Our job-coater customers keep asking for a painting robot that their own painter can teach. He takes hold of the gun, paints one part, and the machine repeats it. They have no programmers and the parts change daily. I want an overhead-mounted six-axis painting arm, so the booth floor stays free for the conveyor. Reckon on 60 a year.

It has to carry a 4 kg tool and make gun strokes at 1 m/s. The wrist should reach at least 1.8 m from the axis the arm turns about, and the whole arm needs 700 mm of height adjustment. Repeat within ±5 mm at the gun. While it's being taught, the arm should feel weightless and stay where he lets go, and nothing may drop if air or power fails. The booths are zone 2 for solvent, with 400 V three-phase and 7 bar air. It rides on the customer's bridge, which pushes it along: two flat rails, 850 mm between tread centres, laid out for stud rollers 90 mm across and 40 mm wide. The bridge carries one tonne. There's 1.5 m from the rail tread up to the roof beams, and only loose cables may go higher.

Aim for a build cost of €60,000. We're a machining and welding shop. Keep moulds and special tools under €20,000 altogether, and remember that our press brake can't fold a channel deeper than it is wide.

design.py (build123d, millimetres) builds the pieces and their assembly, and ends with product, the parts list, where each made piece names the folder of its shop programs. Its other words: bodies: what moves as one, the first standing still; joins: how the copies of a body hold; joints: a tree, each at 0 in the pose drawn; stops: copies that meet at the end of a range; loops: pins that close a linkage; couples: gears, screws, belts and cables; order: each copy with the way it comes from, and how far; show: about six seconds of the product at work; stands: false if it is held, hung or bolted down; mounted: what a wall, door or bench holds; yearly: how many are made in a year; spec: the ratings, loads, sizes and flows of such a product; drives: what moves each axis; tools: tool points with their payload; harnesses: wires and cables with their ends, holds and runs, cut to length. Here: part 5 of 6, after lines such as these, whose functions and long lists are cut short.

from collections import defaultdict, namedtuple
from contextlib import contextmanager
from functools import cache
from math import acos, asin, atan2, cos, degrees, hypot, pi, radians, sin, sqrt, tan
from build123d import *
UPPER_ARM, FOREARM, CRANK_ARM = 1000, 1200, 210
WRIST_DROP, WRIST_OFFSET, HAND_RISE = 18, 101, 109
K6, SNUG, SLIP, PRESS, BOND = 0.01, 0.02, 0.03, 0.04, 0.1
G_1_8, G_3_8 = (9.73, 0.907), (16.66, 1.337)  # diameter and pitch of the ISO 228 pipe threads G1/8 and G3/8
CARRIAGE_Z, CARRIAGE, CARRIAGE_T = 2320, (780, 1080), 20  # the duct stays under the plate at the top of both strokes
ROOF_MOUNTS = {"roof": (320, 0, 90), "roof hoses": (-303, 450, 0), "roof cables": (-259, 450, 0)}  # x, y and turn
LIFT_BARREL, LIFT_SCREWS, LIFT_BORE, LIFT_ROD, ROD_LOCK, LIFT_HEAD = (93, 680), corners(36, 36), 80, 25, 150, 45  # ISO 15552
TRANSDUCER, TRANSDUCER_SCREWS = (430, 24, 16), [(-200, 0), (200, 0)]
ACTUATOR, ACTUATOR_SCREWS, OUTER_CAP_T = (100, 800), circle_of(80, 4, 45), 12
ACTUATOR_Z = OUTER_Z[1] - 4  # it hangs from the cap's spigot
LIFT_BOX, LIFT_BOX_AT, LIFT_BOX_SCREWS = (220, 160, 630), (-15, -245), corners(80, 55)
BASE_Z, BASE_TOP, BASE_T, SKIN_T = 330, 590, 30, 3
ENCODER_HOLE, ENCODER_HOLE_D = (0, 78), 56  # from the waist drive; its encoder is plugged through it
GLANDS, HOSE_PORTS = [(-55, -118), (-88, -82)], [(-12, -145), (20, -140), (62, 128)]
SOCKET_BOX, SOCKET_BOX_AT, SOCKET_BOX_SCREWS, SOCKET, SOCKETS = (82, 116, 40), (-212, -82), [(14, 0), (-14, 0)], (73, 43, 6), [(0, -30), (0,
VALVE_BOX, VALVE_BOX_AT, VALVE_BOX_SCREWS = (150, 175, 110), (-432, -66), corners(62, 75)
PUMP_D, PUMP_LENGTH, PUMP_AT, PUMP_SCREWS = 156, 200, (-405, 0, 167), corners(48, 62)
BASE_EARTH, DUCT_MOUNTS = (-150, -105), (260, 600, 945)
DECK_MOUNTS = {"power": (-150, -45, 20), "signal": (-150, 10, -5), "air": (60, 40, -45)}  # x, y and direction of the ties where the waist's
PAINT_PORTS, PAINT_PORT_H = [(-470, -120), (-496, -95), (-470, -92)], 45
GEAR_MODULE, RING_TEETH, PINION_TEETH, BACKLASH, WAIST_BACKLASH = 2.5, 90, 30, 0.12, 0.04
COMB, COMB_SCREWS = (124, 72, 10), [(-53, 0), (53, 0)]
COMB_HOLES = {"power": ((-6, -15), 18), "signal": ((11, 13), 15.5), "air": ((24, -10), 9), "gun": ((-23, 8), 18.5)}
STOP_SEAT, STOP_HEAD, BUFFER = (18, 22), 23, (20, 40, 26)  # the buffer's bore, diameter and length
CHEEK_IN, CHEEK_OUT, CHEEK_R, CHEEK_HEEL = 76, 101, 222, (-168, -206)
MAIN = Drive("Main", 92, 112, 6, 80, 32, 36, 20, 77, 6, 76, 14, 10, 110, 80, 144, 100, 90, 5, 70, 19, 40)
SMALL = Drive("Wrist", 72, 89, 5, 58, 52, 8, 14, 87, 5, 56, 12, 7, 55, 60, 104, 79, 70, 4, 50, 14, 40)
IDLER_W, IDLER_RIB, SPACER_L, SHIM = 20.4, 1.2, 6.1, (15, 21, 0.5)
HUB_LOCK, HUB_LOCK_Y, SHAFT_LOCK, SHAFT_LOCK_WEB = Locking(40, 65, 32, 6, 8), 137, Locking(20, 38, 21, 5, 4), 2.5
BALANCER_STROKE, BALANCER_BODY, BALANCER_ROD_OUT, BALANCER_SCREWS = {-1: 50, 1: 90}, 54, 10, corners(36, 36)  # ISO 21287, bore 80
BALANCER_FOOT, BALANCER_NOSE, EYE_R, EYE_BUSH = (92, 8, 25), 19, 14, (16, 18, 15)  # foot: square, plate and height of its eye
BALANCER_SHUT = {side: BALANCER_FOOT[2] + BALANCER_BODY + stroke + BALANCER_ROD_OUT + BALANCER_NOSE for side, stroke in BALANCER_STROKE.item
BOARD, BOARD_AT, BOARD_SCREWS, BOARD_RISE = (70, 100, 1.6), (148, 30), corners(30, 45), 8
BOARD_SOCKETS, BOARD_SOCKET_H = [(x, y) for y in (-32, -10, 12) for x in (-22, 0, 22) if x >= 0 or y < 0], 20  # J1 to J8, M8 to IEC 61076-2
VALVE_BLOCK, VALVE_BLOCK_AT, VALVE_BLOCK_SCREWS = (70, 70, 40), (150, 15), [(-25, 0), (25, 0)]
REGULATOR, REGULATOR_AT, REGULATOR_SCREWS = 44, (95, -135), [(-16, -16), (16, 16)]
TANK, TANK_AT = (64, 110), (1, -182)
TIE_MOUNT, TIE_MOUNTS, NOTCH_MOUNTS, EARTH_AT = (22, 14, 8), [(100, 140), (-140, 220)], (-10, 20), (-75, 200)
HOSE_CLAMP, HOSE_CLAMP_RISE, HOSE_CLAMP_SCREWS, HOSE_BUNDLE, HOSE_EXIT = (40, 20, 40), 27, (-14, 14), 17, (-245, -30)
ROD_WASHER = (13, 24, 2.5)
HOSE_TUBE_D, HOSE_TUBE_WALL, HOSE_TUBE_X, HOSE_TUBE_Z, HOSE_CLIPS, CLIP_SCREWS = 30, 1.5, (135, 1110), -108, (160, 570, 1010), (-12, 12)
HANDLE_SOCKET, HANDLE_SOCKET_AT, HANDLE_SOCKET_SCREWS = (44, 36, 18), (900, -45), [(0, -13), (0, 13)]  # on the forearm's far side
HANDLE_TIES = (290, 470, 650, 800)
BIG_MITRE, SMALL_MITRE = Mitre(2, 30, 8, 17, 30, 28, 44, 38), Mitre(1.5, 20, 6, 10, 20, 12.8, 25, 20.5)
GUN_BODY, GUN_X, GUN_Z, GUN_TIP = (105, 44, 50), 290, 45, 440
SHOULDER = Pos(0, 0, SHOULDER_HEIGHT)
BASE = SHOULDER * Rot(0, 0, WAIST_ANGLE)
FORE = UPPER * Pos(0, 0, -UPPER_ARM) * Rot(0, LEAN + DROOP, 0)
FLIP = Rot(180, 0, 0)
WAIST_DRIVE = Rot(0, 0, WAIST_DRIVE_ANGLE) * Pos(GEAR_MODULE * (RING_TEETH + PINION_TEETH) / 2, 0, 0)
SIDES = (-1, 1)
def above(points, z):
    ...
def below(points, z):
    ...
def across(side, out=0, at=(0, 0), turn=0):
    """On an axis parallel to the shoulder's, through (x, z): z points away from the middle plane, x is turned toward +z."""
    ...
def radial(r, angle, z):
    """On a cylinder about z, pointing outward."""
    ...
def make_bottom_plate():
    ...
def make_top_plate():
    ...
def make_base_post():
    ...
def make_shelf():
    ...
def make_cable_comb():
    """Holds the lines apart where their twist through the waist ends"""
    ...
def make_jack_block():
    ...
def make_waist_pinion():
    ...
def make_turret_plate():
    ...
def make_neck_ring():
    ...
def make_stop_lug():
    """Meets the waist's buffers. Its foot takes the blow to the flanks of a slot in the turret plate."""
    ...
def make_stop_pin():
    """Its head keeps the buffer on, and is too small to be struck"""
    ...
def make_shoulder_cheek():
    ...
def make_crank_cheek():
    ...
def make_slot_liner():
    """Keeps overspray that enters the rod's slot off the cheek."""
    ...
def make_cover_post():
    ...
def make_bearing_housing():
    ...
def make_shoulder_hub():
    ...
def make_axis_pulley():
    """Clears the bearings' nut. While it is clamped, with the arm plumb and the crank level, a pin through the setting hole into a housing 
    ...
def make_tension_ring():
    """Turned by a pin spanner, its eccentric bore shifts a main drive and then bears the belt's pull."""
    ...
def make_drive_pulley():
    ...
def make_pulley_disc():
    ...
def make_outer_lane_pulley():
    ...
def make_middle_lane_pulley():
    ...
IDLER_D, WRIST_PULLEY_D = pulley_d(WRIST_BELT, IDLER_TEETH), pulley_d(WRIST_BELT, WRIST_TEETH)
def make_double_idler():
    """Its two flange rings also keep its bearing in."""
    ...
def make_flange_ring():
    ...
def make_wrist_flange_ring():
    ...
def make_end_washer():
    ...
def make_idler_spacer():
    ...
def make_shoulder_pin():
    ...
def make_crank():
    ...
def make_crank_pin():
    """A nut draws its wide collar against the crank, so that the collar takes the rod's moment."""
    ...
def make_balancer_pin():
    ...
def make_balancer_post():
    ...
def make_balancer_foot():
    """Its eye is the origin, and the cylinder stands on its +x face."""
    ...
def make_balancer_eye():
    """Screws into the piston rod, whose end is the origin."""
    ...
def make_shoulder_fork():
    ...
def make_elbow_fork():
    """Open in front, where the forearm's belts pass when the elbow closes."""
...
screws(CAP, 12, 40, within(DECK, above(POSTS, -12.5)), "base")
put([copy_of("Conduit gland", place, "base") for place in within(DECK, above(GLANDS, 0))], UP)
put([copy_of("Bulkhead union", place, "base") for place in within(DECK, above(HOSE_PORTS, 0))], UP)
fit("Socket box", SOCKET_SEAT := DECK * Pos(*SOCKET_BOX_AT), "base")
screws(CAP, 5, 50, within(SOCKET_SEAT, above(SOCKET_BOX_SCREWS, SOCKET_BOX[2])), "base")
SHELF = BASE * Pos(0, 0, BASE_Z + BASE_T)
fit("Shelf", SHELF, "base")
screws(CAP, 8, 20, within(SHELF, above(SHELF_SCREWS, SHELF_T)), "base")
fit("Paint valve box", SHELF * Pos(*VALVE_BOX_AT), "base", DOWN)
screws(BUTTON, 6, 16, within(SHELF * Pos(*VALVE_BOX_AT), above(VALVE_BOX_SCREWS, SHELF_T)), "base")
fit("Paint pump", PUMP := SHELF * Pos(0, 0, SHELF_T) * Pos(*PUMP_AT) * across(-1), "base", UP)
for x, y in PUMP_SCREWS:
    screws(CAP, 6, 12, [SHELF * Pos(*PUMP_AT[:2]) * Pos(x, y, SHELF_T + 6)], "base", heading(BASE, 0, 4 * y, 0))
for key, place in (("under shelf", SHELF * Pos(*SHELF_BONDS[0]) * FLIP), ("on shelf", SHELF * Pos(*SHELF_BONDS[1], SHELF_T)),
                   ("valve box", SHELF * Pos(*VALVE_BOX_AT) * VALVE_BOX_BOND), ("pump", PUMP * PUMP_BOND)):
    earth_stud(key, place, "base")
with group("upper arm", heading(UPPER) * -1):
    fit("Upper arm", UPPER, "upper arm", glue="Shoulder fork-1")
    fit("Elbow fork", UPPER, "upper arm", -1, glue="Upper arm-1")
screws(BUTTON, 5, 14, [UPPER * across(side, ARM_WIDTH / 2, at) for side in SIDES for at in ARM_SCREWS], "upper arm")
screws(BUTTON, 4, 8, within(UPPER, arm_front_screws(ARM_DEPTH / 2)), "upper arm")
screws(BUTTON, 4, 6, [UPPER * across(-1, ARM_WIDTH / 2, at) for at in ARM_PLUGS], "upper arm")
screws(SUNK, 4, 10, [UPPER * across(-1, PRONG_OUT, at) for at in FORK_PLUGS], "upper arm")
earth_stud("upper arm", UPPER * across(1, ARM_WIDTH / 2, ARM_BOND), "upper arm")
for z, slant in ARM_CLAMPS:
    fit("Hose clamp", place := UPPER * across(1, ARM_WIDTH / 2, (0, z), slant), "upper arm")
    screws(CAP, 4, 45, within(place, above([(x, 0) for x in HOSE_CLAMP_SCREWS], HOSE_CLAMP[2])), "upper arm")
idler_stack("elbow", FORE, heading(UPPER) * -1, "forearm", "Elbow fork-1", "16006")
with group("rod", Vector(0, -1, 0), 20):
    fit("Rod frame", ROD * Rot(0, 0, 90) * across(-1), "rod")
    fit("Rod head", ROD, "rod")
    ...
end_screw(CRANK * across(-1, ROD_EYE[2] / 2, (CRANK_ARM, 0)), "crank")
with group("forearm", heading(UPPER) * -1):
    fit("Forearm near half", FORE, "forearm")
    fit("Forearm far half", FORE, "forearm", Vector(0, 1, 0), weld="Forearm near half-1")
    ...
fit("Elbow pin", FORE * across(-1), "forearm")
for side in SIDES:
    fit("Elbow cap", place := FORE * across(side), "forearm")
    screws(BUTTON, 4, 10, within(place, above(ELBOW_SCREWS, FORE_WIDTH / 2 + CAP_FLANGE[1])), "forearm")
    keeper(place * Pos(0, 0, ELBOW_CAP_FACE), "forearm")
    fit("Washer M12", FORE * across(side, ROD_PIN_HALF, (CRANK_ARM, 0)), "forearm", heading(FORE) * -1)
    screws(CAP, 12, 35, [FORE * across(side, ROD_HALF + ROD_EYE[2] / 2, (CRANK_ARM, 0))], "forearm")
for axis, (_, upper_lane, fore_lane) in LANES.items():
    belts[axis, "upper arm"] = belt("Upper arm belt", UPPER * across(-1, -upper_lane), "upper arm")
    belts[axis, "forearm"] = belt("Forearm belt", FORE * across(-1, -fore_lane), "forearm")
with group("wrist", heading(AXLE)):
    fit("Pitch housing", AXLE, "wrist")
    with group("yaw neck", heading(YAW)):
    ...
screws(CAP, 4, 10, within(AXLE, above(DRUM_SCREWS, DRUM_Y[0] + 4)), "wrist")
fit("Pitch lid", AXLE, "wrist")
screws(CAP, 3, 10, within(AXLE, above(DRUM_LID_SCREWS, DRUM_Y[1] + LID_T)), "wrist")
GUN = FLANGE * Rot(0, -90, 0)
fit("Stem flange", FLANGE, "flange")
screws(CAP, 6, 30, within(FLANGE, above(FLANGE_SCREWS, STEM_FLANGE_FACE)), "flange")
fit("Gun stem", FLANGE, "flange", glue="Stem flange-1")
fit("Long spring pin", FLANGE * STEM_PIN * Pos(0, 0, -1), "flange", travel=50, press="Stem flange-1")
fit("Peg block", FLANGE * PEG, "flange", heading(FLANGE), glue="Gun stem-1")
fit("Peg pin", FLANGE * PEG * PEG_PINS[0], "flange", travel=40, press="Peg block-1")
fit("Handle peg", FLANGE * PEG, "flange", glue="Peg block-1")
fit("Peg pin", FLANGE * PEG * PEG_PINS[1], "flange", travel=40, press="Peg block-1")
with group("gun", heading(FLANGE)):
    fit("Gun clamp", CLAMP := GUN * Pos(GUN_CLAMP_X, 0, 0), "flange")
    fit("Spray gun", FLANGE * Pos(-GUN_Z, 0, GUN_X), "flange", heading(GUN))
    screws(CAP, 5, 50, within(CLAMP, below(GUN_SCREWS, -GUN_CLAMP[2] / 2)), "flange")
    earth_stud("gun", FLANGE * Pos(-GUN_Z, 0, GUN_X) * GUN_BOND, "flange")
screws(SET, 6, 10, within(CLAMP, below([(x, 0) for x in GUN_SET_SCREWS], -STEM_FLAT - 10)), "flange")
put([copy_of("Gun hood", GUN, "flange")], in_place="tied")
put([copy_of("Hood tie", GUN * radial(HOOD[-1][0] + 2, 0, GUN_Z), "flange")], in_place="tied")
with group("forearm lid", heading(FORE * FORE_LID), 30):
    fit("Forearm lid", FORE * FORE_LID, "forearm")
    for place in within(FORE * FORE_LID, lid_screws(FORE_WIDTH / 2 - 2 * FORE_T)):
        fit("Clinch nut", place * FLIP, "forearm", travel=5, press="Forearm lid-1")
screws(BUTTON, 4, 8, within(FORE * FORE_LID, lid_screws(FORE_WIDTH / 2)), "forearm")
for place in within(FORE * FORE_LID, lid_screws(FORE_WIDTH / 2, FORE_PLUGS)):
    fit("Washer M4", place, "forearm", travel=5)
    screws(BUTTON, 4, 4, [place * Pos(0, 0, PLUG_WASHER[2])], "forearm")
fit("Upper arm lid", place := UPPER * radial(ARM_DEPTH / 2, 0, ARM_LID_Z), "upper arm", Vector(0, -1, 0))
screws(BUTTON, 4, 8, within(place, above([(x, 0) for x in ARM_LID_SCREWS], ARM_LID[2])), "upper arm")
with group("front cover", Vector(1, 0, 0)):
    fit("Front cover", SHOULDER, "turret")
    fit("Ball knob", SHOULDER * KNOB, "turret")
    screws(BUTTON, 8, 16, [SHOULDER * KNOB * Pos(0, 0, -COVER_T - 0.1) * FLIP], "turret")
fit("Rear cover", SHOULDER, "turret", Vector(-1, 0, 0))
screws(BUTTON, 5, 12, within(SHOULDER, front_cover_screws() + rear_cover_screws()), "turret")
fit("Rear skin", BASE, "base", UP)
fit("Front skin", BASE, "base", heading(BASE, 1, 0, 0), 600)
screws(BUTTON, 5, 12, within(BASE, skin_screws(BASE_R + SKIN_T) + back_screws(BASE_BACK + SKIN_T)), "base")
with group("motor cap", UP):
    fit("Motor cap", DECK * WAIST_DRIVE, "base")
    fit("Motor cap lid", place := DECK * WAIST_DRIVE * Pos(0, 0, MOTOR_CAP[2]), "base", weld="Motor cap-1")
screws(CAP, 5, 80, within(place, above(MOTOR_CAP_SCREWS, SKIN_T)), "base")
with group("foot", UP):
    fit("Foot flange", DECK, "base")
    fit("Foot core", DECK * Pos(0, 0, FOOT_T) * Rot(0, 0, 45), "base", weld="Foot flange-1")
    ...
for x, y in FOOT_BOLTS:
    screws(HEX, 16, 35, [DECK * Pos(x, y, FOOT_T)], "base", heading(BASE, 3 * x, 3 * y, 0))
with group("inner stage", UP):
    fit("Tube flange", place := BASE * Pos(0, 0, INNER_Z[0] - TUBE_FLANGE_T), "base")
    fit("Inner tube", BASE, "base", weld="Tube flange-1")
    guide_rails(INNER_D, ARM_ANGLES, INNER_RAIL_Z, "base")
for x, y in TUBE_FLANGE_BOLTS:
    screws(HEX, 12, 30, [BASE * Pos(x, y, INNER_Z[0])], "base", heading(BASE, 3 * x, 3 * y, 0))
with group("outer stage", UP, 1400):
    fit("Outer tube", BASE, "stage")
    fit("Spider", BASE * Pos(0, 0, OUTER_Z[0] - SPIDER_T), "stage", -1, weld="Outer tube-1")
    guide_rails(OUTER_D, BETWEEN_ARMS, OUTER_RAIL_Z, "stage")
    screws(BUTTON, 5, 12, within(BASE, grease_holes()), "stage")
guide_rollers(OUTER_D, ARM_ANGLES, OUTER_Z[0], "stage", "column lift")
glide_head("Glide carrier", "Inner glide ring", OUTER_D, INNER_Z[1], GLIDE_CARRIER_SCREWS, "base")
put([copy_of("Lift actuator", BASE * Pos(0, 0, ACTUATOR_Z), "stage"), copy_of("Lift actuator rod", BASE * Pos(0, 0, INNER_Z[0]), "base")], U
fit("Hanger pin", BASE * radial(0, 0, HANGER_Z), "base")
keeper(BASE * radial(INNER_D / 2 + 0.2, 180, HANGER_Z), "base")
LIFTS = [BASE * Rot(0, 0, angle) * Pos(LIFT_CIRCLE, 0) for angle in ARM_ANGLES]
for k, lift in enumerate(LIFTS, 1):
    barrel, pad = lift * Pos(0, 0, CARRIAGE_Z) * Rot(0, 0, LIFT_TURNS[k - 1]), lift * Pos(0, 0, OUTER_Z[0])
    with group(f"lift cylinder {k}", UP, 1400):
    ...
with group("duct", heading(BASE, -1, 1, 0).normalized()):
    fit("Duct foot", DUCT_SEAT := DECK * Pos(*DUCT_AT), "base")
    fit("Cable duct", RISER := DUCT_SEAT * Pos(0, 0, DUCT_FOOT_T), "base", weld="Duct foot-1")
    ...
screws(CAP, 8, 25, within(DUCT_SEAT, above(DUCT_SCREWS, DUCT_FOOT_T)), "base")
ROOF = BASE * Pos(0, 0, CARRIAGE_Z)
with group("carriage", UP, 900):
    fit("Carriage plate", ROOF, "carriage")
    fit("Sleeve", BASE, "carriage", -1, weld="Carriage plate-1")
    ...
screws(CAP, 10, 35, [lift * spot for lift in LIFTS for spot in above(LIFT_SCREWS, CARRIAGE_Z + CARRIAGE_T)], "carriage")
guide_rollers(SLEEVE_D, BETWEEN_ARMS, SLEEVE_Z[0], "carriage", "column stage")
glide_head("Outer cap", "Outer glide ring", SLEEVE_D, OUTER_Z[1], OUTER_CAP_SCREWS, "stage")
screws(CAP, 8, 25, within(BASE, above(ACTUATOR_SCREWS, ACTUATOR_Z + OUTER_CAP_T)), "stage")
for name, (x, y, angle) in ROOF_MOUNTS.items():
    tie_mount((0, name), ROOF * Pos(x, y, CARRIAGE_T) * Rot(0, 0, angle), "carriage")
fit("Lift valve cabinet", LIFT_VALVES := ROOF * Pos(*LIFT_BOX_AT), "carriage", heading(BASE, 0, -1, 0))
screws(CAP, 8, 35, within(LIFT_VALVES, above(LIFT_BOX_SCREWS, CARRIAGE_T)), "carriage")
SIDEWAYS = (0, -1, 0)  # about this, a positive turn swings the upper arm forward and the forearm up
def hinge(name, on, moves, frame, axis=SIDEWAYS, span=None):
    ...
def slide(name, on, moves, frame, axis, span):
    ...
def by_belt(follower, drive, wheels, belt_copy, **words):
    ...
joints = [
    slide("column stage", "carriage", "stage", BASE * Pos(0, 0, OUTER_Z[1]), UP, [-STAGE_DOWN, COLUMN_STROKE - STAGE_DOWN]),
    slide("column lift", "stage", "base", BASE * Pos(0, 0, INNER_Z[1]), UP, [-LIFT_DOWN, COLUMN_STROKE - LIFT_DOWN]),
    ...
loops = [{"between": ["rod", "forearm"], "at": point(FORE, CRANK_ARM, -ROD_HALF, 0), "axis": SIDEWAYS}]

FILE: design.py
couples = [
    {"follows": "waist output", "drive": "waist", "ratio": -RING_TEETH / PINION_TEETH, "between": [stacks["waist"].wheel, "Slewing gear ring-1"]},
    {"follows": "yaw tube", "drive": "yaw", "ratio": -1, "between": [mitres["tube"], mitres["hub"]]},
    {"follows": "transfer shaft", "drive": "roll", "ratio": 1, "between": [mitres["top"], mitres["flange"]]},
    {"follows": "roll shaft", "drive": "transfer shaft", "ratio": -1, "between": [mitres["shaft"], mitres["bottom"]]},
]
for axis, shaft in {"pitch": "pitch", "yaw": "yaw tube", "roll": "roll shaft"}.items():
    at_elbow, at_shoulder = f"{axis} elbow idler", f"{axis} shoulder idler"
    joints += [hinge(at_elbow, "forearm", at_elbow, FORE), hinge(at_shoulder, "crank", at_shoulder, SHOULDER)]
    by_belt(at_elbow, shaft, [idlers[axis, "elbow"], f"{axis.capitalize()} pulley-1"], belts[axis, "forearm"])
    by_belt(at_shoulder, at_elbow, [idlers[axis, "shoulder"], idlers[axis, "elbow"]], belts[axis, "upper arm"])
    by_belt(f"{axis} output", at_shoulder, [stacks[axis].wheel, idlers[axis, "shoulder"]], belts[axis])
    for arm in ("upper arm", "forearm"):
        roller, place = rollers[axis, arm]
        joints.append(hinge(f"{axis} {arm} roller", arm, f"{axis} {arm} roller", place))
        by_belt(f"{axis} {arm} roller", at_elbow, [roller, idlers[axis, "elbow"]], belts[axis, arm], crossed=True)
for k, (side, (frame, body, axis)) in enumerate(HUBS.items(), 1):
    barrel, rod = balancers[axis]
    drawn_out = (rod.position - barrel.position).length - BALANCER_SHUT[side]
    joints.append(hinge(f"{axis} balancer", "turret", f"{axis} balancer", barrel))
    joints.append(slide(f"{axis} balancer rod", f"{axis} balancer", f"{axis} balancer rod", barrel, heading(barrel, 1, 0, 0), [-drawn_out, BALANCER_STROKE[side] - drawn_out]))
    loops.append({"between": [f"{axis} balancer rod", body], "at": point(rod), "axis": SIDEWAYS})
    by_belt(f"{axis} output", axis, [stacks[axis].wheel, f"Axis pulley-{k}"], belts[axis])
for wheel, body, seat, joint, touching in guides:
    joints.append(hinge(wheel, body, wheel, seat, heading(seat)))
    couples.append({"follows": wheel, "drive": joint, "between": touching, "friction": True})
for axis, stack in stacks.items():
    joints += [hinge(f"{axis} {part}", stack.frame, f"{axis} {part}", stack.place, UP if axis == "waist" else SIDEWAYS) for part in ("output", "rotor")]
    couples.append({"follows": f"{axis} rotor", "drive": f"{axis} output", "ratio": stack.drive.ratio, "between": stack.reducer, "unit": True})

# Main axes: 2.39 N m x 120 x 0.88, the peak limited to what belts and pinion bear. The balancers push; with 4 kg they need 6.3 of the 7 bar at most, anywhere in the range.
# Wrist: the motors would give 0.64 N m x 58.2 x 0.85; pitch is limited to 780 N of belt pull, twice the pretension, yaw and roll to what their mitre gears bear.
# The belts give about 440 N m/rad. In replay the controller adds their wind-up under the tool's weight, 0.6 degrees for this gun, to the taught angles.
# Column stage: three rod sides of 4536 mm2, less a tenth for friction, at 6 and at 7 bar. The transducer closes its position loop, and the rod locks hold it.
drives = [
    *[{"joint": axis, "by": stacks[axis].motor, "rated": 250, "peak": 400, "speed": 120, "brake": True} for axis in ("waist", "shoulder", "elbow")],
    {"joint": "pitch", "by": stacks["pitch"].motor, "rated": 18, "peak": 31.5, "speed": 540, "brake": True, "with": "elbow"},
    {"joint": "yaw", "by": stacks["yaw"].motor, "rated": 13.5, "peak": 20, "speed": 540, "brake": True, "with": "pitch"},
    {"joint": "roll", "by": stacks["roll"].motor, "rated": 6.5, "peak": 13.5, "speed": 540, "brake": True, "with": "yaw"},
    {"joint": "column stage", "by": ["Lift cylinder-1", "Lift cylinder rod-1"], "rated": 7300, "peak": 8500, "speed": 100, "brake": True},  # all three, named by the first
    {"joint": "column lift", "by": ["Lift actuator-1", "Lift actuator rod-1"], "rated": 6000, "peak": 12000, "speed": 150, "brake": True},
]


# ======== Wiring and hoses
# The booth is zone 2: every electric part is sealed and rated for it, and all cables are jacketed and end in screwed or latched, sealed plugs.
# The cabinet stands outside the booth and is left out. "Column cables" bring its lines from the carriage, through a hanging loop and down the duct, into the socket box.
#   Motor phases: six servo drives, 400 V; 1.6 A (4.8 A peak) to each main motor, 0.6 A (1.8 A) to each wrist motor; harness "Motor power"
#   Brakes: 24 V from the safety controller, 0.45 A (main) and 0.3 A (wrist), in the same cables. An emergency stop
#       takes the torque off all drives and drops the brakes, the rod locks and both clutch valves. A key switch on the cabinet picks the mode, and the painter takes its key along:
#       Teach: all drives are in safe torque off, brakes and rod locks shut, whatever the doors do. The clutches open only while the handle's enabling switch is held halfway
#       Replay: the clutch valves are dead; the drives get torque only with the doors shut, after a reset from outside
#   Teaching handle (an accessory, pushed on the peg and plugged into the handle socket): two pulsed 24 V channels through its three-position enabling switch and
#       its emergency stop, and its trigger and record buttons; a cable of its own, with "Gun hoses". Teach can't be entered without it
#   Motor feedback: 5 V, 0.1 A and a data pair from each drive; harness "Feedback"
#   Joint encoders: 24 V, 6 x 0.05 A, and CANopen, by "Feedback" to the waist and the signal board (fuse 1 A), then by "Sensors"
#   Balancer regulators: 24 V, 2 x 0.12 A on the same bus; the controller sets each pressure by its joint's angle, so that the arm stays where it is let go
#   Clutch valves: two in series, either of which vents all clutches; 24 V, 0.09 A each, switched at both poles by a channel of the safety controller, which checks both spools
#       and the outlet's pressure at every release. Their cable, in "Feedback", passes the board by and ends in the turret's only 8-pole M12 plug
#   Balancer switches: on both regulators' outlets, in series on a pulsed input of the safety controller. Each opens 0.3 bar off its set value; the clutch valves then drop,
#       and springs couple the arm to the braked, torque-free motors. If a balancer's hose bursts, the valve in its port keeps the air in
#   Lift actuator: a seventh drive, 400 V, 3.4 A, and its brake and feedback, by the hybrid cable "Lift"
#   Lift valves: 24 V, 0.5 A, set and actual height and the lock's release, with their air; harness "Lift supply". "Stroke" brings the transducer's signal.
#       The cylinders lift with their rod sides (black hoses) and sink by weight; their rod locks have a valve and hoses (blue) of their own.
#       Each cylinder has its own hose and a burst valve in its port, which holds the load until the locks have shut
#   Air, 7 bar: "Supply" comes the same way as the cables, to a union; "Air" goes on to the valve block, and from there to reservoir, regulators, balancers and clutches
#   Paint, in conductive PTFE-lined hose throughout: "Supply" to the pump, then valve box, union and "Gun hoses", which a closed sleeve covers inside base and turret.
#       The cabinet's pilot air opens the gun's air, and that opens its needle
#   Earth: "Motor power" bonds both base plates and both cheeks; a wire in "Gun hoses" goes on to both arms and the gun, and straps to shelf, valve box, pump and hose tube

def hold(frame, at=(), along=(0, 0, 1), **by):
    return {**by, "at": point(frame, *at), "along": list(heading(frame, *along))}


def end(copy, by, frame, **words):
    """A plug, terminal or fitting that comes out along the frame's z."""
    return {"on": copy, "by": by, "at": point(frame), "out": list(heading(frame)), "row": list(heading(frame, 1, 0, 0)), **words}


def tied(side, where, shift, rise):
    copy, place = mounts[side, where]
    return hold(place, (shift, 0, TIE_MOUNT[2] + rise), (0, 1, 0), tie=copy)


def in_comb(line):
    return hold(COMB_SEAT, (*COMB_HOLES[line][0], COMB[2] / 2), by="Cable comb-1")


def earthed(key, angle):
    """A ring lug under a stud; its wire leaves at this angle from the stud's x."""
    screw, place = mounts[key]
    return end(screw, "ring M4", place * radial(0, angle, 0) * Rot(0, 0, 180))


def led(frame, *points):
    return [point(frame, *p) for p in points]


def covered(cover, *via):
    return {"via": list(via), "cover": cover}


def on_reducer(axis, angle):
    """A glued pad on a drive's reducer."""
    drive, place = stacks[axis][:2]
    return hold(place * radial(drive.motor / 2 + 2.5, angle, -drive.clutch_l - drive.reducer_l / 2), along=(0, 1, 0), by="glue", on=stacks[axis].gearbox)


def hose(start, finish, d=4, colour="blue", kind="PU hose"):
    return {"kind": f"{colour} {kind} {d}x{d - 2 + 0.5 * (d == 4):g}", "d": d, "from": start, "to": finish}


def single_hose(name, start, finish, length, points, *size):
    return {"name": name, "ends": {"a": start, "b": finish}, "runs": [["a", length, *points, "b"]], "cables": [hose("a", "b", *size)]}


def union(k, top):
    return end(f"Bulkhead union-{k + 1}", "fitting", DECK * (above(HOSE_PORTS, 18) if top else below(HOSE_PORTS, -BASE_T - 8))[k])


def to_motors(name, k, line, plug, notch, shift, lengths):
    """From a socket on the base, in conduit to its gland, in one long bow through the waist, and out to the six motors."""
    x, n, (bow_x, bow_y, _) = mounts[1, notch][1].position.X + shift, iter(lengths), DECK_MOUNTS[line]
    angled = {"shoulder": {"exit": list(heading(stacks["shoulder"].motor_place, 0, 1, 0))}, "elbow": {"exit": [1, 0, 0], "row": [0, 0, 1]} if k == 0 else {}}
    return {
        "name": name, "after": "Socket box-1",
        "ends": {"base": end("Socket box-1", "heavy-duty 42", SOCKET_SEAT * Pos(*SOCKETS[k], SOCKET_BOX[2] + SOCKET[2]), amps=10, fitted_in_place=True, keyed="coding pins"),
                 **{axis: end(s.motor[0], plug, s.motor_place * motor_sockets(s.drive)[k], fitted_in_place=True, keyed="numbered sleeves", **angled.get(axis, {}))
                    for axis, s in stacks.items()}},
        "holds": {"gland": hold(DECK, (*GLANDS[k], 14), by=f"Conduit gland-{k + 1}"), "deck": tied(0, line, 0, 10 - 2 * k), "comb": in_comb(line),
                  "left": tied(1, notch, shift, 7), "right": tied(-1, notch, shift, 7), "rear": tied(1, "rear", 10 * k - 5, 4)},
        "runs": [covered("conduit 23", "base", next(n), point(DECK, (SOCKET_BOX_AT[0] + GLANDS[k][0]) / 2, GLANDS[k][1], 210 - 15 * k), "gland"),
                 covered("ties", "gland", next(n), *led(BASE, (-130, -90, 460 - 25 * k), (-205, bow_y - 5, 490)), "deck"),
                 ["deck", next(n), *led(BASE, (-205, 30 + 15 * k, 500), (-170, 55, 490)), "waist"],
                 covered("braid", "deck", next(n), *led(BASE, (bow_x / 3, bow_y / 3, 520)), "comb"), ["comb", next(n), "left"], ["comb", next(n), "right"],
                 ["left", next(n), "pitch"], ["left", next(n), *led(SHOULDER, (x - 40, 135 + 10 * k, 218)), "rear"],
                 ["rear", next(n), *led(SHOULDER, (-215, 130, 185)), "shoulder"], ["right", next(n), "yaw"], ["right", next(n), "roll"],
                 ["right", next(n), *led(SHOULDER, (-60, -150 + 25 * k, 220)), "elbow"]],
        "wires": [], "cables": []}


def screened(start, finish, cores, amps=0.1):
    colours = ("brown", "white", "green", "yellow", "grey", "pink", "blue", "red")
    return {"kind": f"{len(cores)}x0.14 screened robot cable", "d": {4: 4.4, 6: 5, 8: 5.4}[len(cores)], "from": start, "to": finish,
            "cores": [[net, str(a), str(b), colour, amps] for (net, a, b), colour in zip(cores, colours)]}


def pin_for_pin(*nets):
    return [(net, pin, pin) for pin, net in enumerate(nets, 1)]


MOTOR_CABLE = {"kind": "6x0.34 screened robot cable 600 V", "d": 6.5}
power = to_motors("Motor power", 0, "power", "M12 power 6", "rear notch", 0, (365, 375, 265, 410, 132, 95, 105, 170, 205, 115, 125, 175))
feedback = to_motors("Feedback", 1, "signal", "M8 4", "front notch", -8, (328, 435, 250, 410, 100, 125, 125, 205, 210, 125, 165, 230))
for k, (axis, stack) in enumerate(stacks.items()):
    phase, brake, tag = (*((1.6, 0.45) if stack.drive is MAIN else (0.6, 0.3)), axis.upper())
    leads = [(f"{tag}_{p}", 3 * k + n, colour, phase) for n, (p, colour) in enumerate(zip("UVW", ("brown", "black", "grey")), 1)]  # on the 500 V module
    leads += [(f"{tag}_BRAKE+", 21 + 2 * k, "red", brake), (f"{tag}_BRAKE-", 22 + 2 * k, "blue", brake), ("PE", 33 + k, "green-yellow", 0)]
    power["cables"].append({**MOTOR_CABLE, "from": "base", "to": axis, "cores": [[net, str(at), str(pin), *rest] for pin, (net, at, *rest) in enumerate(leads, 1)]})
    feedback["cables"].append(screened("base", axis, [(f"{tag}_{net}", 4 * k + pin, pin) for pin, net in enumerate(("5V", "0V", "D+", "D-"), 1)]))
EARTH_LEADS = {"right earth": ((-1, "earth"), "right", 70), "left earth": ((1, "earth"), "left", 70), "deck earth": ((0, "earth"), "gland", 125), "floor earth": ("floor", "gland", 260)}
for pin, (name, (key, start, length)) in enumerate(EARTH_LEADS.items(), 39):
    power["ends"][name] = earthed(key, 0)
    power["runs"].append([start, length, name])
    power["wires"].append(["PE", f"base.{pin}", f"{name}.1", "AWG16 flex green-yellow"])

BUS = ("+24V", "CAN_H", "GND", "CAN_L")  # pins 1 to 4 of an M8 socket to CiA 303-1
TURRET_AXES = [axis for axis in stacks if axis != "waist"]
BOARD_PINS = {"board": ("24V_IN", *BUS[1:], "PULSE", "CARRIED"), **dict.fromkeys(TURRET_AXES, BUS),
              "far regulator": (*BUS, "PULSE", "BALANCED"), "near regulator": (*BUS, "BALANCED", "CARRIED")}  # of J1 to J8
VALVE_PINS = ("VALVE_A+", "VALVE_A-", "VALVE_B+", "VALVE_B-", "VALVE_PULSE", "A_SHUT", "B_SHUT", "VENTED")
HANDLE_PINS = ("PULSE_A", "ENABLE_A", "STOP_A", "PULSE_B", "ENABLE_B", "STOP_B", "TRIGGER", "RECORD")
m8 = lambda copy, place, poles=4, **words: end(copy, f"M8 {poles}", place, keyed="numbered sleeves", fitted_in_place=True, **words)
encoder_plug = lambda axis: m8(stacks[axis].encoder, stacks[axis].socket)
regulator_plug = lambda k: m8(f"Regulator-{k + 1}", places["Regulator"][k] * REGULATOR_SOCKET, 6)

def on_board(line):
    k = list(BOARD_PINS).index(line)
    return m8(f"Board socket-{k + 1}", places["Board socket"][k] * Pos(0, 0, BOARD_SOCKET_H), max(4, len(BOARD_PINS[line])))


feedback["ends"] |= {"board": on_board("board"), "waist encoder": encoder_plug("waist"), "valves": end("Valve block-1", "M12 8", VALVES * VALVE_SOCKET, fitted_in_place=True)}
feedback["holds"] |= {"front": tied(1, "front", -7, 3), "far": tied(-1, "front", -13, 3)}
feedback["runs"] += [["left", 150, *led(SHOULDER, (50, 128, 205)), "front"], ["front", 200, "board"],
                     ["right", 140, *led(SHOULDER, (50, -125, 205)), "far"], ["far", 145, "valves"],
                     ["deck", 280, *led(BASE * WAIST_DRIVE * Pos(0, 18), (*ENCODER_HOLE, 400), (*ENCODER_HOLE, 345)), "waist encoder"]]
feedback["cables"] += [screened("base", "board", [(net, 24 + pin, pin) for pin, net in enumerate(BOARD_PINS["board"], 1)], 0.5),
                       screened("base", "waist encoder", [(net, 30 + pin, pin) for pin, net in enumerate(("24V_IN", *BUS[1:]), 1)]),
                       screened("base", "valves", [(net, 34 + pin, pin) for pin, net in enumerate(VALVE_PINS, 1)])]

SENSOR_LINES = (*TURRET_AXES, "far regulator")
sensors = {
    "name": "Sensors", "after": "Board hood-1",
    "ends": {**{f"{line} plug": on_board(line) for line in SENSOR_LINES}, **{axis: encoder_plug(axis) for axis in TURRET_AXES}, "far regulator": regulator_plug(0)},
    "holds": {"front": tied(1, "front", 5, 8), "left": tied(1, "front notch", 4, 7), "right": tied(-1, "front notch", 3, 5), "far": tied(-1, "front", -8, 4),
              "pitch drive": on_reducer("pitch", 90), "roll drive": on_reducer("roll", 180)},
    "runs": [*[[f"{line} plug", length, "front"] for line, length in zip(SENSOR_LINES, (170, 190, 185, 185, 180, 210))],
             ["front", 165, *led(SHOULDER, (65, 135, 212)), "left"], ["front", 125, "pitch drive", 115, "elbow"],
             ["left", 220, *led(SHOULDER, (-30, 45, 196), (-72, 42, 172)), "pitch"], ["left", 220, *led(SHOULDER, (60, -10, 215), (92, -40, 175)), "yaw"],
             ["left", 200, *led(SHOULDER, (-20, 25, 198), (-60, -20, 215)), "roll"],
             ["left", 185, "right"], ["right", 215, *led(SHOULDER, (-20, -150, 195)), "roll drive", 210, "shoulder"],
             ["right", 135, *led(SHOULDER, (60, -118, 205)), "far"], ["far", 245, *led(SHOULDER, (105, -150, 20)), "far regulator"]],
    "cables": [screened(f"{line} plug", line, pin_for_pin(*BOARD_PINS[line])) for line in SENSOR_LINES]}
near_regulator = {"name": "Regulator lead", "after": "Board hood-1", "ends": {"a": on_board("near regulator"), "b": regulator_plug(1)}, "runs": [["a", 170, "b"]],
                  "cables": [screened("a", "b", pin_for_pin(*BOARD_PINS["near regulator"]))]}

port = lambda angle, shift, z: end("Valve block-1", "fitting", VALVES * Rot(0, 0, angle) * Pos(0, shift) * radial(VALVE_BLOCK[0] / 2, 0, z))
regulator = lambda side, angle: end(f"Regulator-{SIDES.index(side) + 1}", "fitting", SHOULDER * across(side, CHEEK_OUT, REGULATOR_AT, angle) * radial(REGULATOR / 2, 0, 14))
clutch_port = lambda stack, angle: end(stack.clutch, "fitting", stack.place * radial(stack.drive.square / 2, angle, -stack.drive.clutch_l / 2))
CLUTCH_PORTS = {"waist": 180, "shoulder": 0, "elbow": 0, "pitch": 0, "yaw": 0, "roll": -90}
air = {
    "name": "Air", "after": "Socket box-1",
    "ends": {"supply": union(2, False), "inlet": port(90, 27, 12), "feed": port(90, 27, 28), "regulator": regulator(1, 90),
             **{f"{axis} port": port(90, 14 - 11 * (k // 2), 12 + 16 * (k % 2)) for k, axis in enumerate(CLUTCH_PORTS)},
             **{axis: clutch_port(stacks[axis], angle) for axis, angle in CLUTCH_PORTS.items()}},
    "holds": {"comb": in_comb("air"), "deck": tied(0, "air", 0, 5),
              "far": tied(-1, "front", 5, 8), "right": tied(-1, "front notch", 13, 7), "left": tied(1, "front notch", 13, 4),
              "front": tied(1, "front", 14, 2), "yaw drive": on_reducer("yaw", -90),
              "inner pad": hold(SHOULDER, (-105, 2.5 - CHEEK_IN, 95), by="glue", on="Shoulder cheek-1"),
              "outer pad": hold(SHOULDER, (88, 2.5 + CHEEK_OUT, 20), by="glue", on="Crank cheek-1")},
    "runs": [*[[name, 100 + 5 * (k // 2), "far"] for k, name in enumerate(("inlet", "feed", *(f"{axis} port" for axis in CLUTCH_PORTS)))],
             ["far", 155, *led(SHOULDER, (70, -132, 212)), "right"], ["far", 95, *led(SHOULDER, (82, -120, 172)), "yaw"], ["far", 125, "yaw drive", 100, "roll"],
             ["right", 100, "comb", 370, *led(BASE, (95, 0, 490)), "deck", 120, "supply"], ["deck", 250, "waist"],
             ["right", 250, *led(SHOULDER, (-10, -55, 195), (-100, -58, 175)), "inner pad", 72, "shoulder"], ["right", 245, *led(SHOULDER, (-20, 20, 190)), "elbow"],
             ["right", 185, "left"], ["left", 115, *led(SHOULDER, (68, 115, 190)), "pitch"], ["left", 145, *led(SHOULDER, (85, 115, 205)), "front"],
             ["front", 135, "outer pad", 140, "regulator"]],
    "cables": [hose("supply", "inlet", 6), hose("feed", "regulator", 6), *[hose(f"{axis} port", axis) for axis in CLUTCH_PORTS]]}

hoses = [single_hose("Reservoir hose", port(-90, -20, 28), end("Air tank-1", "fitting", places["Air tank"][0] * radial(TANK[0] / 2, 0, 40)), 260, led(SHOULDER, (135, -135, -150), (90, -141, -178)), 6),
         single_hose("Regulator hose", port(-90, -20, 12), regulator(-1, 90), 105, [])]
for k, (side, (_, _, axis)) in enumerate(HUBS.items()):
    inlet = end(f"Burst valve-{k + 1}", "fitting", Pos((places["Burst valve"][k] * Pos(0, 0, 10)).position) * radial(8, 0, 0))
    hoses.append(single_hose(f"{axis.capitalize()} balancer hose", regulator(side, 180), inlet, 210, led(SHOULDER, (-10, side * 125, -118)), 6))
for one in hoses:
    one["after"] = "Board hood-1"

PAINT_HOSE = "conductive PTFE-lined paint hose"
paint_port = lambda k: end("Paint valve box-1", "fitting", SHELF * Pos(*PAINT_PORTS[k], PAINT_PORT_H))
hoses += [single_hose("Paint hose", paint_port(0), union(0, True), 735, led(BASE, (-480, -135, 525), (-420, -150, 655), (-265, -160, 705), (-130, -155, 685)), 8, "green", PAINT_HOSE),
          single_hose("Gun air hose", paint_port(1), union(1, True), 795, led(BASE, (-497, -125, 525), (-430, -162, 658), (-265, -172, 708), (-110, -166, 688)), 8, "green"),
          single_hose("Pump hose", paint_port(2), end("Paint pump-1", "fitting", PUMP * radial(PUMP_D / 2, 55, 68)), 380, led(BASE, (-478, -112, 560), (-430, -105, 632)), 8, "green", PAINT_HOSE)]
lift_port = lambda k, angle, z: end(f"Lift cylinder-{k + 1}", "fitting", LIFTS[k] * radial(LIFT_BARREL[0] / 2, angle, CARRIAGE_Z - LIFT_BARREL[1] + z))
valve_port = lambda angle, height: end("Lift valve cabinet-1", "fitting", LIFT_VALVES * radial(LIFT_BOX[0] / 2, angle, height - LIFT_BOX[2]))
lift_inlet = lambda k: end(lift_valves[k][0], "fitting", lift_valves[k][1] * Pos(0, 0, BURST_VALVE_H))
hoses += [single_hose("Lock feed hose", valve_port(0, 110), lift_port(2, 0, 35), 225, [], 8),
          single_hose("Near lock hose", lift_port(2, -90, 22), lift_port(1, 90, 22), 415, led(BASE, (80, -208, 1632), (-48, -203, 1613), (-165, -178, 1640)), 8),
          single_hose("Far lock hose", lift_port(2, 0, 14), lift_port(0, -90, 22), 545, led(BASE, (245, -120, 1670), (195, 170, 1675)), 8),
          single_hose("Left lift hose", valve_port(180, 220), lift_inlet(1), 190, [], 8, "black"),
          single_hose("Right lift hose", valve_port(0, 260), lift_inlet(2), 245, [], 8, "black"),
          single_hose("Far lift hose", valve_port(0, 300), lift_inlet(0), 750, led(BASE, (265, -215, 1960), (290, -40, 1880), (220, 170, 1820)), 8, "black")]

clamped = lambda k: hold(places["Hose clamp"][k], (0, 0, HOSE_CLAMP_RISE), (0, 1, 0), by=f"Hose clamp-{k + 1}")
gun_port = lambda z: end("Spray gun-1", "fitting", GUN * Pos(GUN_X, -10) * radial(0, 180, GUN_Z + z))
BONDS = {"turret": -90, "upper arm": -90, "forearm": 0, "gun": -90}
gun_hoses = {
    "name": "Gun hoses", "after": "Set screw M6x10-2",
    "ends": {"paint": union(0, False), "air": union(1, False), "gun paint": gun_port(-12), "gun air": gun_port(0),
             "box": end("Socket box-1", "M12 8", SOCKET_SEAT * HANDLE_OUTLET, fitted_in_place=True),
             "handle": end("Handle socket-1", "lead", places["Handle socket"][0] * radial(HANDLE_SOCKET[0] / 2, 180, HANDLE_SOCKET[2] / 2)),
             **{f"{link} earth": earthed(link, angle) for link, angle in BONDS.items()}},
    "holds": {"comb": in_comb("gun"), "pair": hold(BASE, (4, -125, 490), (0, 0.7, -0.7)), **{f"tie {x}": tied(x, "handle", 0, 3) for x in HANDLE_TIES},
              "exit": clamped(0), "arm": clamped(1), "elbow": clamped(2), "stem": hold(GUN, (130, -18, 0), (0.88, 0.2, 0.43), tie="Gun stem-1"),
              "tube": hold(places["Tube grommet"][0], (0, 0, -4), by="Tube grommet-1"), "wrist": hold(places["Tube grommet"][1], along=(0.55, -0.25, 0.8), by="Tube grommet-2")},
    "runs": [["paint", 72, "pair"], ["air", 72, "pair"], covered("sleeve", "pair", 480, *led(BASE, (15, -70, 470), (35, -10, 520), (15, 30, 450)), "comb"),
             covered("sleeve", "comb", 485, *led(SHOULDER, (-70, 15, 205), (-170, 15, 215), (-243, 35, 150)), "exit"),
             ["exit", 124, "turret earth"], ["arm", 150, "upper arm earth"], ["tube", 145, "forearm earth"], ["stem", 180, "gun earth"],
             ["box", 320, *led(BASE, (-140, -110, 420), (-40, -150, 480)), "pair"],
             ["elbow", 630, *led(FORE, (0, 95, 5), (70, 85, -65)), f"tie {HANDLE_TIES[0]}"], [f"tie {HANDLE_TIES[-1]}", 79, "handle"],
             *[[f"tie {x}", further - x + 1, f"tie {further}"] for x, further in zip(HANDLE_TIES, HANDLE_TIES[1:])],
             covered("spiral", "exit", 745, *led(SHOULDER, (-258, 50, -150), (-245, 55, -320), (-185, 62, -440), (-65, 66, -465)), "arm"), covered("sleeve", "arm", 235, "elbow"),
             covered("sleeve", "elbow", 525, *led(FORE, (-5, 75, 0), (45, 55, -95)), "tube"), ["tube", 981, *led(FORE, *[(x, 0, HOSE_TUBE_Z) for x in HOSE_CLIPS]), "wrist"],
             covered("white spiral", "wrist", 1000, *led(FORE, (1195, -25, -170), (1260, -70, -330), (1330, -120, -280), (1310, -50, -90), (1285, 70, 30)), "stem"),
             ["stem", 165, "gun paint"], ["stem", 170, "gun air"]],
    "wires": [["PE", f"{link} earth.1", f"{further} earth.1", "AWG18 flex green-yellow"] for link, further in zip(BONDS, list(BONDS)[1:])],
    "cables": [hose("paint", "gun paint", 8, "black", PAINT_HOSE), hose("air", "gun air", 8), screened("box", "handle", pin_for_pin(*HANDLE_PINS))]}


def earth_strap(name, start, finish, length):
    return {"name": name, "ends": {"a": earthed(*start), "b": earthed(*finish)}, "runs": [["a", length, "b"]], "wires": [["PE", "a.1", "b.1", "AWG16 flex green-yellow"]]}


straps = [earth_strap("Shelf earth", ("tail", 180), ("under shelf", 0), 130), earth_strap("Valve box earth", ("under shelf", 180), ("valve box", -90), 80),
          earth_strap("Pump earth", ("on shelf", 0), ("pump", 90), 90), earth_strap("Hose tube earth", ("forearm", -60), ("hose tube", 0), 140) | {"after": "Elbow pin-1"}]

lift_cable = {
    "name": "Lift",
    "ends": {"actuator": end("Lift actuator-1", "M23 9", BASE * Pos(0, 0, ACTUATOR_Z + OUTER_CAP_T)),
             "bridge": {"by": "open", "at": point(ROOF, CARRIAGE[0] / 2, 0, CARRIAGE_T + 14), "out": list(heading(ROOF, -1, 0, 0))}},
    "holds": {"roof": tied(0, "roof", 0, 6)},
    "runs": [["actuator", 1315, *led(ROOF, (0, 0, 530), (110, 0, 680), (225, 0, 530), (230, 0, 130)), "roof", 70, "bridge"]],
    "cables": [{"kind": "hybrid servo robot cable, screened", "d": 11, "from": "bridge", "to": "actuator", "amps": 3.4}]}

cabinet_port = lambda by, y: end("Lift valve cabinet-1", by, LIFT_VALVES * Pos(0, y) * radial(LIFT_BOX[0] / 2, 0, -30))
lift_supply = {
    "name": "Lift supply",
    "ends": {"air": cabinet_port("fitting", -30), "control": cabinet_port("M12 8", -60),
             "bridge": {"by": "open", "at": point(ROOF, CARRIAGE[0] / 2, -290, -8), "out": list(heading(ROOF, -1, 0, 0))}},
    "holds": {"pad": hold(ROOF, (290, -290, -7), (1, 0, 0), by="glue", on="Carriage plate-1")},
    "runs": [["air", 205, "pad", 102, "bridge"], ["control", 165, "pad"]],
    "cables": [hose("bridge", "air", 8), {"kind": "8x0.25 screened control cable", "d": 6, "from": "bridge", "to": "control", "amps": 0.5}]}

stroke_lead = {
    "name": "Stroke", "runs": [["a", 180, "b"]], "cables": [screened("a", "b", pin_for_pin("LIFT_24V", "HEIGHT+", "LIFT_0V", "HEIGHT-"))],  # supply on pins 1 and 3, to IEC 60947-5-2
    "ends": {"a": m8("Stroke transducer-1", places["Stroke transducer"][0] * across(-1, TRANSDUCER[1] / 2, (-150, TRANSDUCER[2] / 2))),
             "b": m8("Lift valve cabinet-1", LIFT_VALVES * radial(LIFT_BOX[0] / 2, 0, -115))}}


def down_the_column(line, rise=13, shift=0):
    """From the bridge's chain, over the carriage and through its plate, in a hanging U for both strokes, and down the duct: the open end, the holds and the run."""
    holds = {name: tied(0, f"{name} {line}", 0, rise) for name in ("roof", "carriage", "duct")} | {name: tied(z, line, shift, rise) for name, z in zip(("low", "middle", "high"), DUCT_MOUNTS)}
    bridge = {"by": "open", "at": point(ROOF, ROOF_MOUNTS[f"roof {line}"][0], CARRIAGE[1] / 2, CARRIAGE_T + TIE_MOUNT[2] + rise), "out": list(heading(ROOF, 0, -1, 0))}
    fixed, moving = Vector(holds["carriage"]["at"]), Vector(holds["duct"]["at"])
    sag = [[fixed.X, fixed.Y, moving.Z - 110], [(fixed.X + moving.X) / 2, (fixed.Y + moving.Y) / 2, moving.Z - 215]]
    return bridge, holds, covered("braid", "plant", 92, "roof", 255, "carriage", 1170, *sag, "duct", 175, "high", 347, "middle", 342, "low")


bridge, holds, run = down_the_column("cables", 14, -6)
column_cables = {
    "name": "Column cables", "holds": holds,
    "ends": {"plant": bridge, **{line: end("Socket box-1", "lead", SOCKET_SEAT * inlet) for line, inlet in zip(("power", "signal"), SOCKET_INLETS)}},
    "runs": [run, covered("ties", "low", 535, *led(BASE, (-195, 75, 700), (-275, 85, 635), (-322, -20, 612)), "power"),
             covered("ties", "low", 460, *led(BASE, (-195, 60, 680), (-265, 76, 615), (-300, 10, 608)), "signal")],
    "cables": [*[{"kind": cable["kind"], "d": cable["d"], "from": "plant", "to": line, "amps": cable["cores"][0][4]}
                 for line, inside in (("power", power), ("signal", feedback), ("signal", gun_hoses)) for cable in inside["cables"] if "cores" in cable],
               {"kind": "1x2.5 green-yellow earth robot cable", "d": 4.5, "from": "plant", "to": "power"}]}

bridge, holds, run = down_the_column("hoses")
box_port = lambda x: end("Paint valve box-1", "fitting", SHELF * Pos(*VALVE_BOX_AT) * across(1, VALVE_BOX[1] / 2, (x, -45)))
supply = {
    "name": "Supply", "after": "Lift valve cabinet-1",
    "ends": {"plant": bridge, "robot air": union(2, True),
             "pump air": end("Paint pump-1", "fitting", PUMP * radial(48, 90, 0)), "suction": end("Paint pump-1", "fitting", PUMP * Pos(0, -PUMP_D / 2 - 30, -PUMP_SCREWS[0][1] - 12) * FLIP),
             "gun air": box_port(40), "pilot": box_port(20)},
    "holds": holds | {"fork": hold(BASE, (-402, 120, 315), (0, 1, 0))},
    "runs": [run, ["low", 540, *led(BASE, (-228, 110, 765), (-80, 130, 705), (45, 130, 680)), "robot air"],
             ["low", 445, *led(BASE, (-238, 85, 745), (-310, 90, 700), (-395, 25, 660)), "pump air"],
             ["low", 690, *led(BASE, (-250, 125, 730), (-325, 180, 560), (-400, 150, 435)), "suction"],
             ["low", 680, *led(BASE, (-232, 110, 720), (-310, 190, 520), (-390, 175, 345)), "fork", 102, "gun air"], ["fork", 102, "pilot"]],
    "cables": [hose("plant", "robot air", 6), hose("plant", "pump air", 8, "green"), hose("plant", "suction", 10, "green", PAINT_HOSE),
               hose("plant", "gun air", 8, "green"), hose("plant", "pilot", 4, "green")]}

harnesses = [power, feedback, sensors, near_regulator, air, gun_hoses, supply, column_cables, lift_cable, lift_supply, stroke_lead, *straps, *hoses]


def copies(name, piece):
    return [place * piece for place in places[name]]


if __name__ == "__main__":
    assembly = Compound(children=[
        *copies("Shoulder fork", make_shoulder_fork()),  # Shoulder fork
        *copies("Double idler", make_double_idler()),  # Double idler
        *copies("Bearing 3202 inner", make_bearing_ring("3202", "inner")),  # Bearing 3202 inner
        *copies("Bearing 3202 outer", make_bearing_ring("3202", "outer")),  # Bearing 3202 outer
        *copies("Flange ring", make_flange_ring()),  # Flange ring
        *copies("Idler spacer", make_idler_spacer()),  # Idler spacer
        *copies("Shim", make_ring(*SHIM)),  # Shim
        *copies("Bearing 6002 inner", make_bearing_ring("6002", "inner")),  # Bearing 6002 inner
        *copies("Bearing 6002 outer", make_bearing_ring("6002", "outer")),  # Bearing 6002 outer
        *copies("Upper roller pin", make_upper_roller_pin()),  # Upper roller pin
        *copies("Tension lever", make_tension_lever()),  # Tension lever
        *copies("Tensioner stud", make_tensioner_stud()),  # Tensioner stud
        *copies("Tensioner roller", make_tensioner_roller()),  # Tensioner roller
        *copies("Crank", make_crank()),  # Crank
        *copies("Shoulder pin", make_shoulder_pin()),  # Shoulder pin
        *copies("Crank pin", make_crank_pin()),  # Crank pin
        *copies("Thin nut M16", make_nut(16, 8)),  # Thin nut M16
        *copies("Stop pin", make_stop_pin()),  # Stop pin
        *copies("Stop buffer", make_ring(*BUFFER)),  # Stop buffer
        *copies("End washer", make_end_washer()),  # End washer
        *copies("Dowel", make_dowel()),  # Dowel
        *copies("Shoulder hub", make_shoulder_hub()),  # Shoulder hub
        *copies("Bearing housing", make_bearing_housing()),  # Bearing housing
        *copies("Bearing 32009 inner", make_bearing_ring("32009", "inner")),  # Bearing 32009 inner
        *copies("Bearing 32009 outer", make_bearing_ring("32009", "outer")),  # Bearing 32009 outer
        *copies("Shoulder cheek", make_shoulder_cheek()),  # Shoulder cheek
        *copies("Cover post", make_cover_post()),  # Cover post
        *copies("Tie mount", make_tie_mount(4)),  # Tie mount
        *copies("Hub locking assembly", make_locking_assembly(HUB_LOCK)),  # Hub locking assembly
        *copies("Axis pulley", make_axis_pulley()),  # Axis pulley
        *copies("Locknut", make_locknut()),  # Locknut
        *copies("Crank cheek", make_crank_cheek()),  # Crank cheek
        *copies("Slot liner", make_slot_liner()),  # Slot liner
        *copies("Hose clamp", make_hose_clamp()),  # Hose clamp
        *copies("Earth stud", make_earth_stud()),  # Earth stud
        *copies("Turret plate", make_turret_plate()),  # Turret plate
        *copies("Cable comb", make_cable_comb()),  # Cable comb
        *copies("Slewing inner ring", make_slewing_inner_ring()),  # Slewing inner ring
        *copies("Slewing gear ring", make_slewing_gear_ring()),  # Slewing gear ring
        *copies("Stop lug", make_stop_lug()),  # Stop lug
        *copies("Neck ring", make_neck_ring()),  # Neck ring
        *copies("Main clutch", make_clutch_case(MAIN)),  # Main clutch
        *copies("Main clutch shaft", make_clutch_shaft(MAIN)),  # Main clutch shaft
        *copies("Main encoder", make_encoder_case(MAIN)),  # Main encoder
        *copies("Main encoder hub", make_encoder_hub(MAIN)),  # Main encoder hub
        *copies("Drive pulley", make_drive_pulley()),  # Drive pulley
        *copies("Shaft locking assembly", make_locking_assembly(SHAFT_LOCK)),  # Shaft locking assembly
        *copies("Pulley disc", make_pulley_disc()),  # Pulley disc

        *copies("Main reducer", make_reducer_case(MAIN)),  # Main reducer
        *copies("Main reducer output", make_reducer_output(MAIN)),  # Main reducer output
        *copies("Main reducer input", make_reducer_input(MAIN)),  # Main reducer input
        *copies("Main motor", make_motor_case(MAIN)),  # Main motor
        *copies("Main motor rotor", make_motor_rotor(MAIN)),  # Main motor rotor
        *copies("Tension ring", make_tension_ring()),  # Tension ring
        *copies("Shoulder belt", make_axis_belt(-1)),  # Shoulder belt
        *copies("Elbow belt", make_axis_belt(1)),  # Elbow belt
        *copies("Wrist clutch", make_clutch_case(SMALL)),  # Wrist clutch
        *copies("Wrist clutch shaft", make_clutch_shaft(SMALL)),  # Wrist clutch shaft
        *copies("Wrist encoder", make_encoder_case(SMALL)),  # Wrist encoder
        *copies("Wrist encoder hub", make_encoder_hub(SMALL)),  # Wrist encoder hub
        *copies("Outer lane pulley", make_outer_lane_pulley()),  # Outer lane pulley
        *copies("Wrist reducer", make_reducer_case(SMALL)),  # Wrist reducer
        *copies("Wrist reducer output", make_reducer_output(SMALL)),  # Wrist reducer output
        *copies("Wrist reducer input", make_reducer_input(SMALL)),  # Wrist reducer input
        *copies("Wrist motor", make_motor_case(SMALL)),  # Wrist motor
        *copies("Wrist motor rotor", make_motor_rotor(SMALL)),  # Wrist motor rotor
        *copies("Wrist motor belt", make_wrist_motor_belt()),  # Wrist motor belt
        *copies("Middle lane pulley", make_middle_lane_pulley()),  # Middle lane pulley
        *copies("Balancer pin", make_balancer_pin()),  # Balancer pin
        *copies("Balancer post", make_balancer_post()),  # Balancer post
        *copies("Shoulder balancer", make_balancer_barrel(-1)),  # Shoulder balancer
        *copies("Shoulder balancer rod", make_balancer_rod(-1)),  # Shoulder balancer rod
        *copies("Balancer foot", make_balancer_foot()),  # Balancer foot
        *copies("Balancer eye", make_balancer_eye()),  # Balancer eye
        *copies("Washer M12", make_ring(*ROD_WASHER)),  # Washer M12
        *copies("Eye bush", make_ring(EYE_BUSH[0], EYE_BUSH[1] + PRESS, EYE_BUSH[2])),  # Eye bush
        *copies("Burst valve", make_burst_valve(G_1_8, 16, 13)),  # Burst valve
        *copies("Elbow balancer", make_balancer_barrel(1)),  # Elbow balancer
        *copies("Elbow balancer rod", make_balancer_rod(1)),  # Elbow balancer rod
        *copies("Regulator", make_regulator()),  # Regulator
        *copies("Valve block", make_valve_block()),  # Valve block
        *copies("Air tank", make_air_tank()),  # Air tank
        *copies("Board spacer", make_ring(3.2, 6, BOARD_RISE)),  # Board spacer
        *copies("Signal board", make_signal_board()),  # Signal board
        *copies("Board socket", make_board_socket()),  # Board socket
        *copies("Board gasket", make_board_gasket()),  # Board gasket
        *copies("Board hood", make_board_hood()),  # Board hood
        *copies("Bottom plate", make_bottom_plate()),  # Bottom plate
        *copies("Base post", make_base_post()),  # Base post
        *copies("Waist pinion", make_waist_pinion()),  # Waist pinion
        *copies("Jack block", make_jack_block()),  # Jack block
        *copies("Top plate", make_top_plate()),  # Top plate
        *copies("Conduit gland", make_conduit_gland()),  # Conduit gland
        *copies("Bulkhead union", make_bulkhead_union()),  # Bulkhead union
        *copies("Socket box", make_socket_box()),  # Socket box
        *copies("Shelf", make_shelf()),  # Shelf
        *copies("Paint valve box", make_paint_valve_box()),  # Paint valve box
        *copies("Paint pump", make_paint_pump()),  # Paint pump
        *copies("Upper arm", make_upper_arm()),  # Upper arm
        *copies("Elbow fork", make_elbow_fork()),  # Elbow fork
        *copies("Bearing 16006 inner", make_bearing_ring("16006", "inner")),  # Bearing 16006 inner
        *copies("Bearing 16006 outer", make_bearing_ring("16006", "outer")),  # Bearing 16006 outer
        *copies("Rod frame", make_rod_frame()),  # Rod frame
        *copies("Rod head", make_rod_head()),  # Rod head
        *copies("Rod stem", make_rod_stem()),  # Rod stem
        *copies("Upper rod end", make_rod_end(True)),  # Upper rod end
        *copies("Upper rod end ball", make_rod_end_ball()),  # Upper rod end ball
        *copies("Lower rod end", make_rod_end(False)),  # Lower rod end
        *copies("Lower rod end ball", make_rod_end_ball()),  # Lower rod end ball
        *copies("Thin nut M12", make_nut(12, 6)),  # Thin nut M12
        *copies("Forearm near half", make_forearm_near_half()),  # Forearm near half
        *copies("Forearm far half", make_forearm_far_half()),  # Forearm far half
        *copies("Forearm heel", make_forearm_heel()),  # Forearm heel
        *copies("Rod pin", make_rod_pin()),  # Rod pin
        *copies("Rod sleeve", make_rod_sleeve()),  # Rod sleeve
        *copies("Tube clip", make_tube_clip()),  # Tube clip
        *copies("Hose tube", make_hose_tube()),  # Hose tube
        *copies("Soft-tipped screw", make_set_screw(5, 5)),  # Soft-tipped screw
        *copies("Earthing clip", make_earth_clip()),  # Earthing clip
        *copies("Handle socket", make_handle_socket()),  # Handle socket
        *copies("Tube grommet", make_tube_grommet()),  # Tube grommet
        *copies("Fold stop pin", make_fold_stop_pin()),  # Fold stop pin
        *copies("Fore roller pin", make_fore_roller_pin()),  # Fore roller pin
        *copies("Wrist head", make_wrist_head()),  # Wrist head
        *copies("Yaw bearing plate", make_yaw_bearing_plate()),  # Yaw bearing plate
        *copies("Bearing 6902 inner", make_bearing_ring("6902", "inner")),  # Bearing 6902 inner
        *copies("Bearing 6902 outer", make_bearing_ring("6902", "outer")),  # Bearing 6902 outer
        *copies("Pitch bearing plate", make_pitch_bearing_plate()),  # Pitch bearing plate
        *copies("Bearing 6807 inner", make_bearing_ring("6807", "inner")),  # Bearing 6807 inner
        *copies("Bearing 6807 outer", make_bearing_ring("6807", "outer")),  # Bearing 6807 outer
        *copies("Wrist flange ring", make_wrist_flange_ring()),  # Wrist flange ring
        *copies("Elbow pin", make_elbow_pin()),  # Elbow pin
        *copies("Elbow cap", make_elbow_cap()),  # Elbow cap
        *copies("Keeper washer", make_keeper_washer()),  # Keeper washer
        *copies("Pitch cartridge", make_pitch_cartridge()),  # Pitch cartridge
        *copies("Bearing 6811 inner", make_bearing_ring("6811", "inner")),  # Bearing 6811 inner
        *copies("Bearing 6811 outer", make_bearing_ring("6811", "outer")),  # Bearing 6811 outer
        *copies("Pitch hub", make_pitch_hub()),  # Pitch hub
        *copies("Pitch pulley", make_pitch_pulley()),  # Pitch pulley
        *copies("Bearing 6803 inner", make_bearing_ring("6803", "inner")),  # Bearing 6803 inner
        *copies("Bearing 6803 outer", make_bearing_ring("6803", "outer")),  # Bearing 6803 outer
        *copies("Yaw tube", make_yaw_tube()),  # Yaw tube
        *copies("Large mitre gear", make_mitre_gear(BIG_MITRE)),  # Large mitre gear
        *copies("Dog screw", make_dog_screw()),  # Dog screw
        *copies("Yaw pulley", make_yaw_pulley()),  # Yaw pulley
        *copies("Flanged bush", make_flanged_bush()),  # Flanged bush
        *copies("Roll shaft", make_roll_shaft()),  # Roll shaft
        *copies("Small mitre gear", make_mitre_gear(SMALL_MITRE)),  # Small mitre gear
        *copies("Spring pin", make_spring_pin(SMALL_MITRE.hub)),  # Spring pin
        *copies("Roll pulley", make_roll_pulley()),  # Roll pulley
        *copies("Bearing 6000 inner", make_bearing_ring("6000", "inner")),  # Bearing 6000 inner
        *copies("Bearing 6000 outer", make_bearing_ring("6000", "outer")),  # Bearing 6000 outer
        *copies("Wrist cap", make_wrist_cap()),  # Wrist cap
        *copies("Blanking plug", make_blanking_plug()),  # Blanking plug
        *copies("Upper arm belt", make_arm_belt("upper arm", (0, -UPPER_ARM), IDLER_D)),  # Upper arm belt
        *copies("Forearm belt", make_arm_belt("forearm", (FOREARM, -WRIST_DROP), WRIST_PULLEY_D)),  # Forearm belt
        *copies("Pitch housing", make_pitch_housing()),  # Pitch housing
        *copies("Yaw neck", make_yaw_neck()),  # Yaw neck
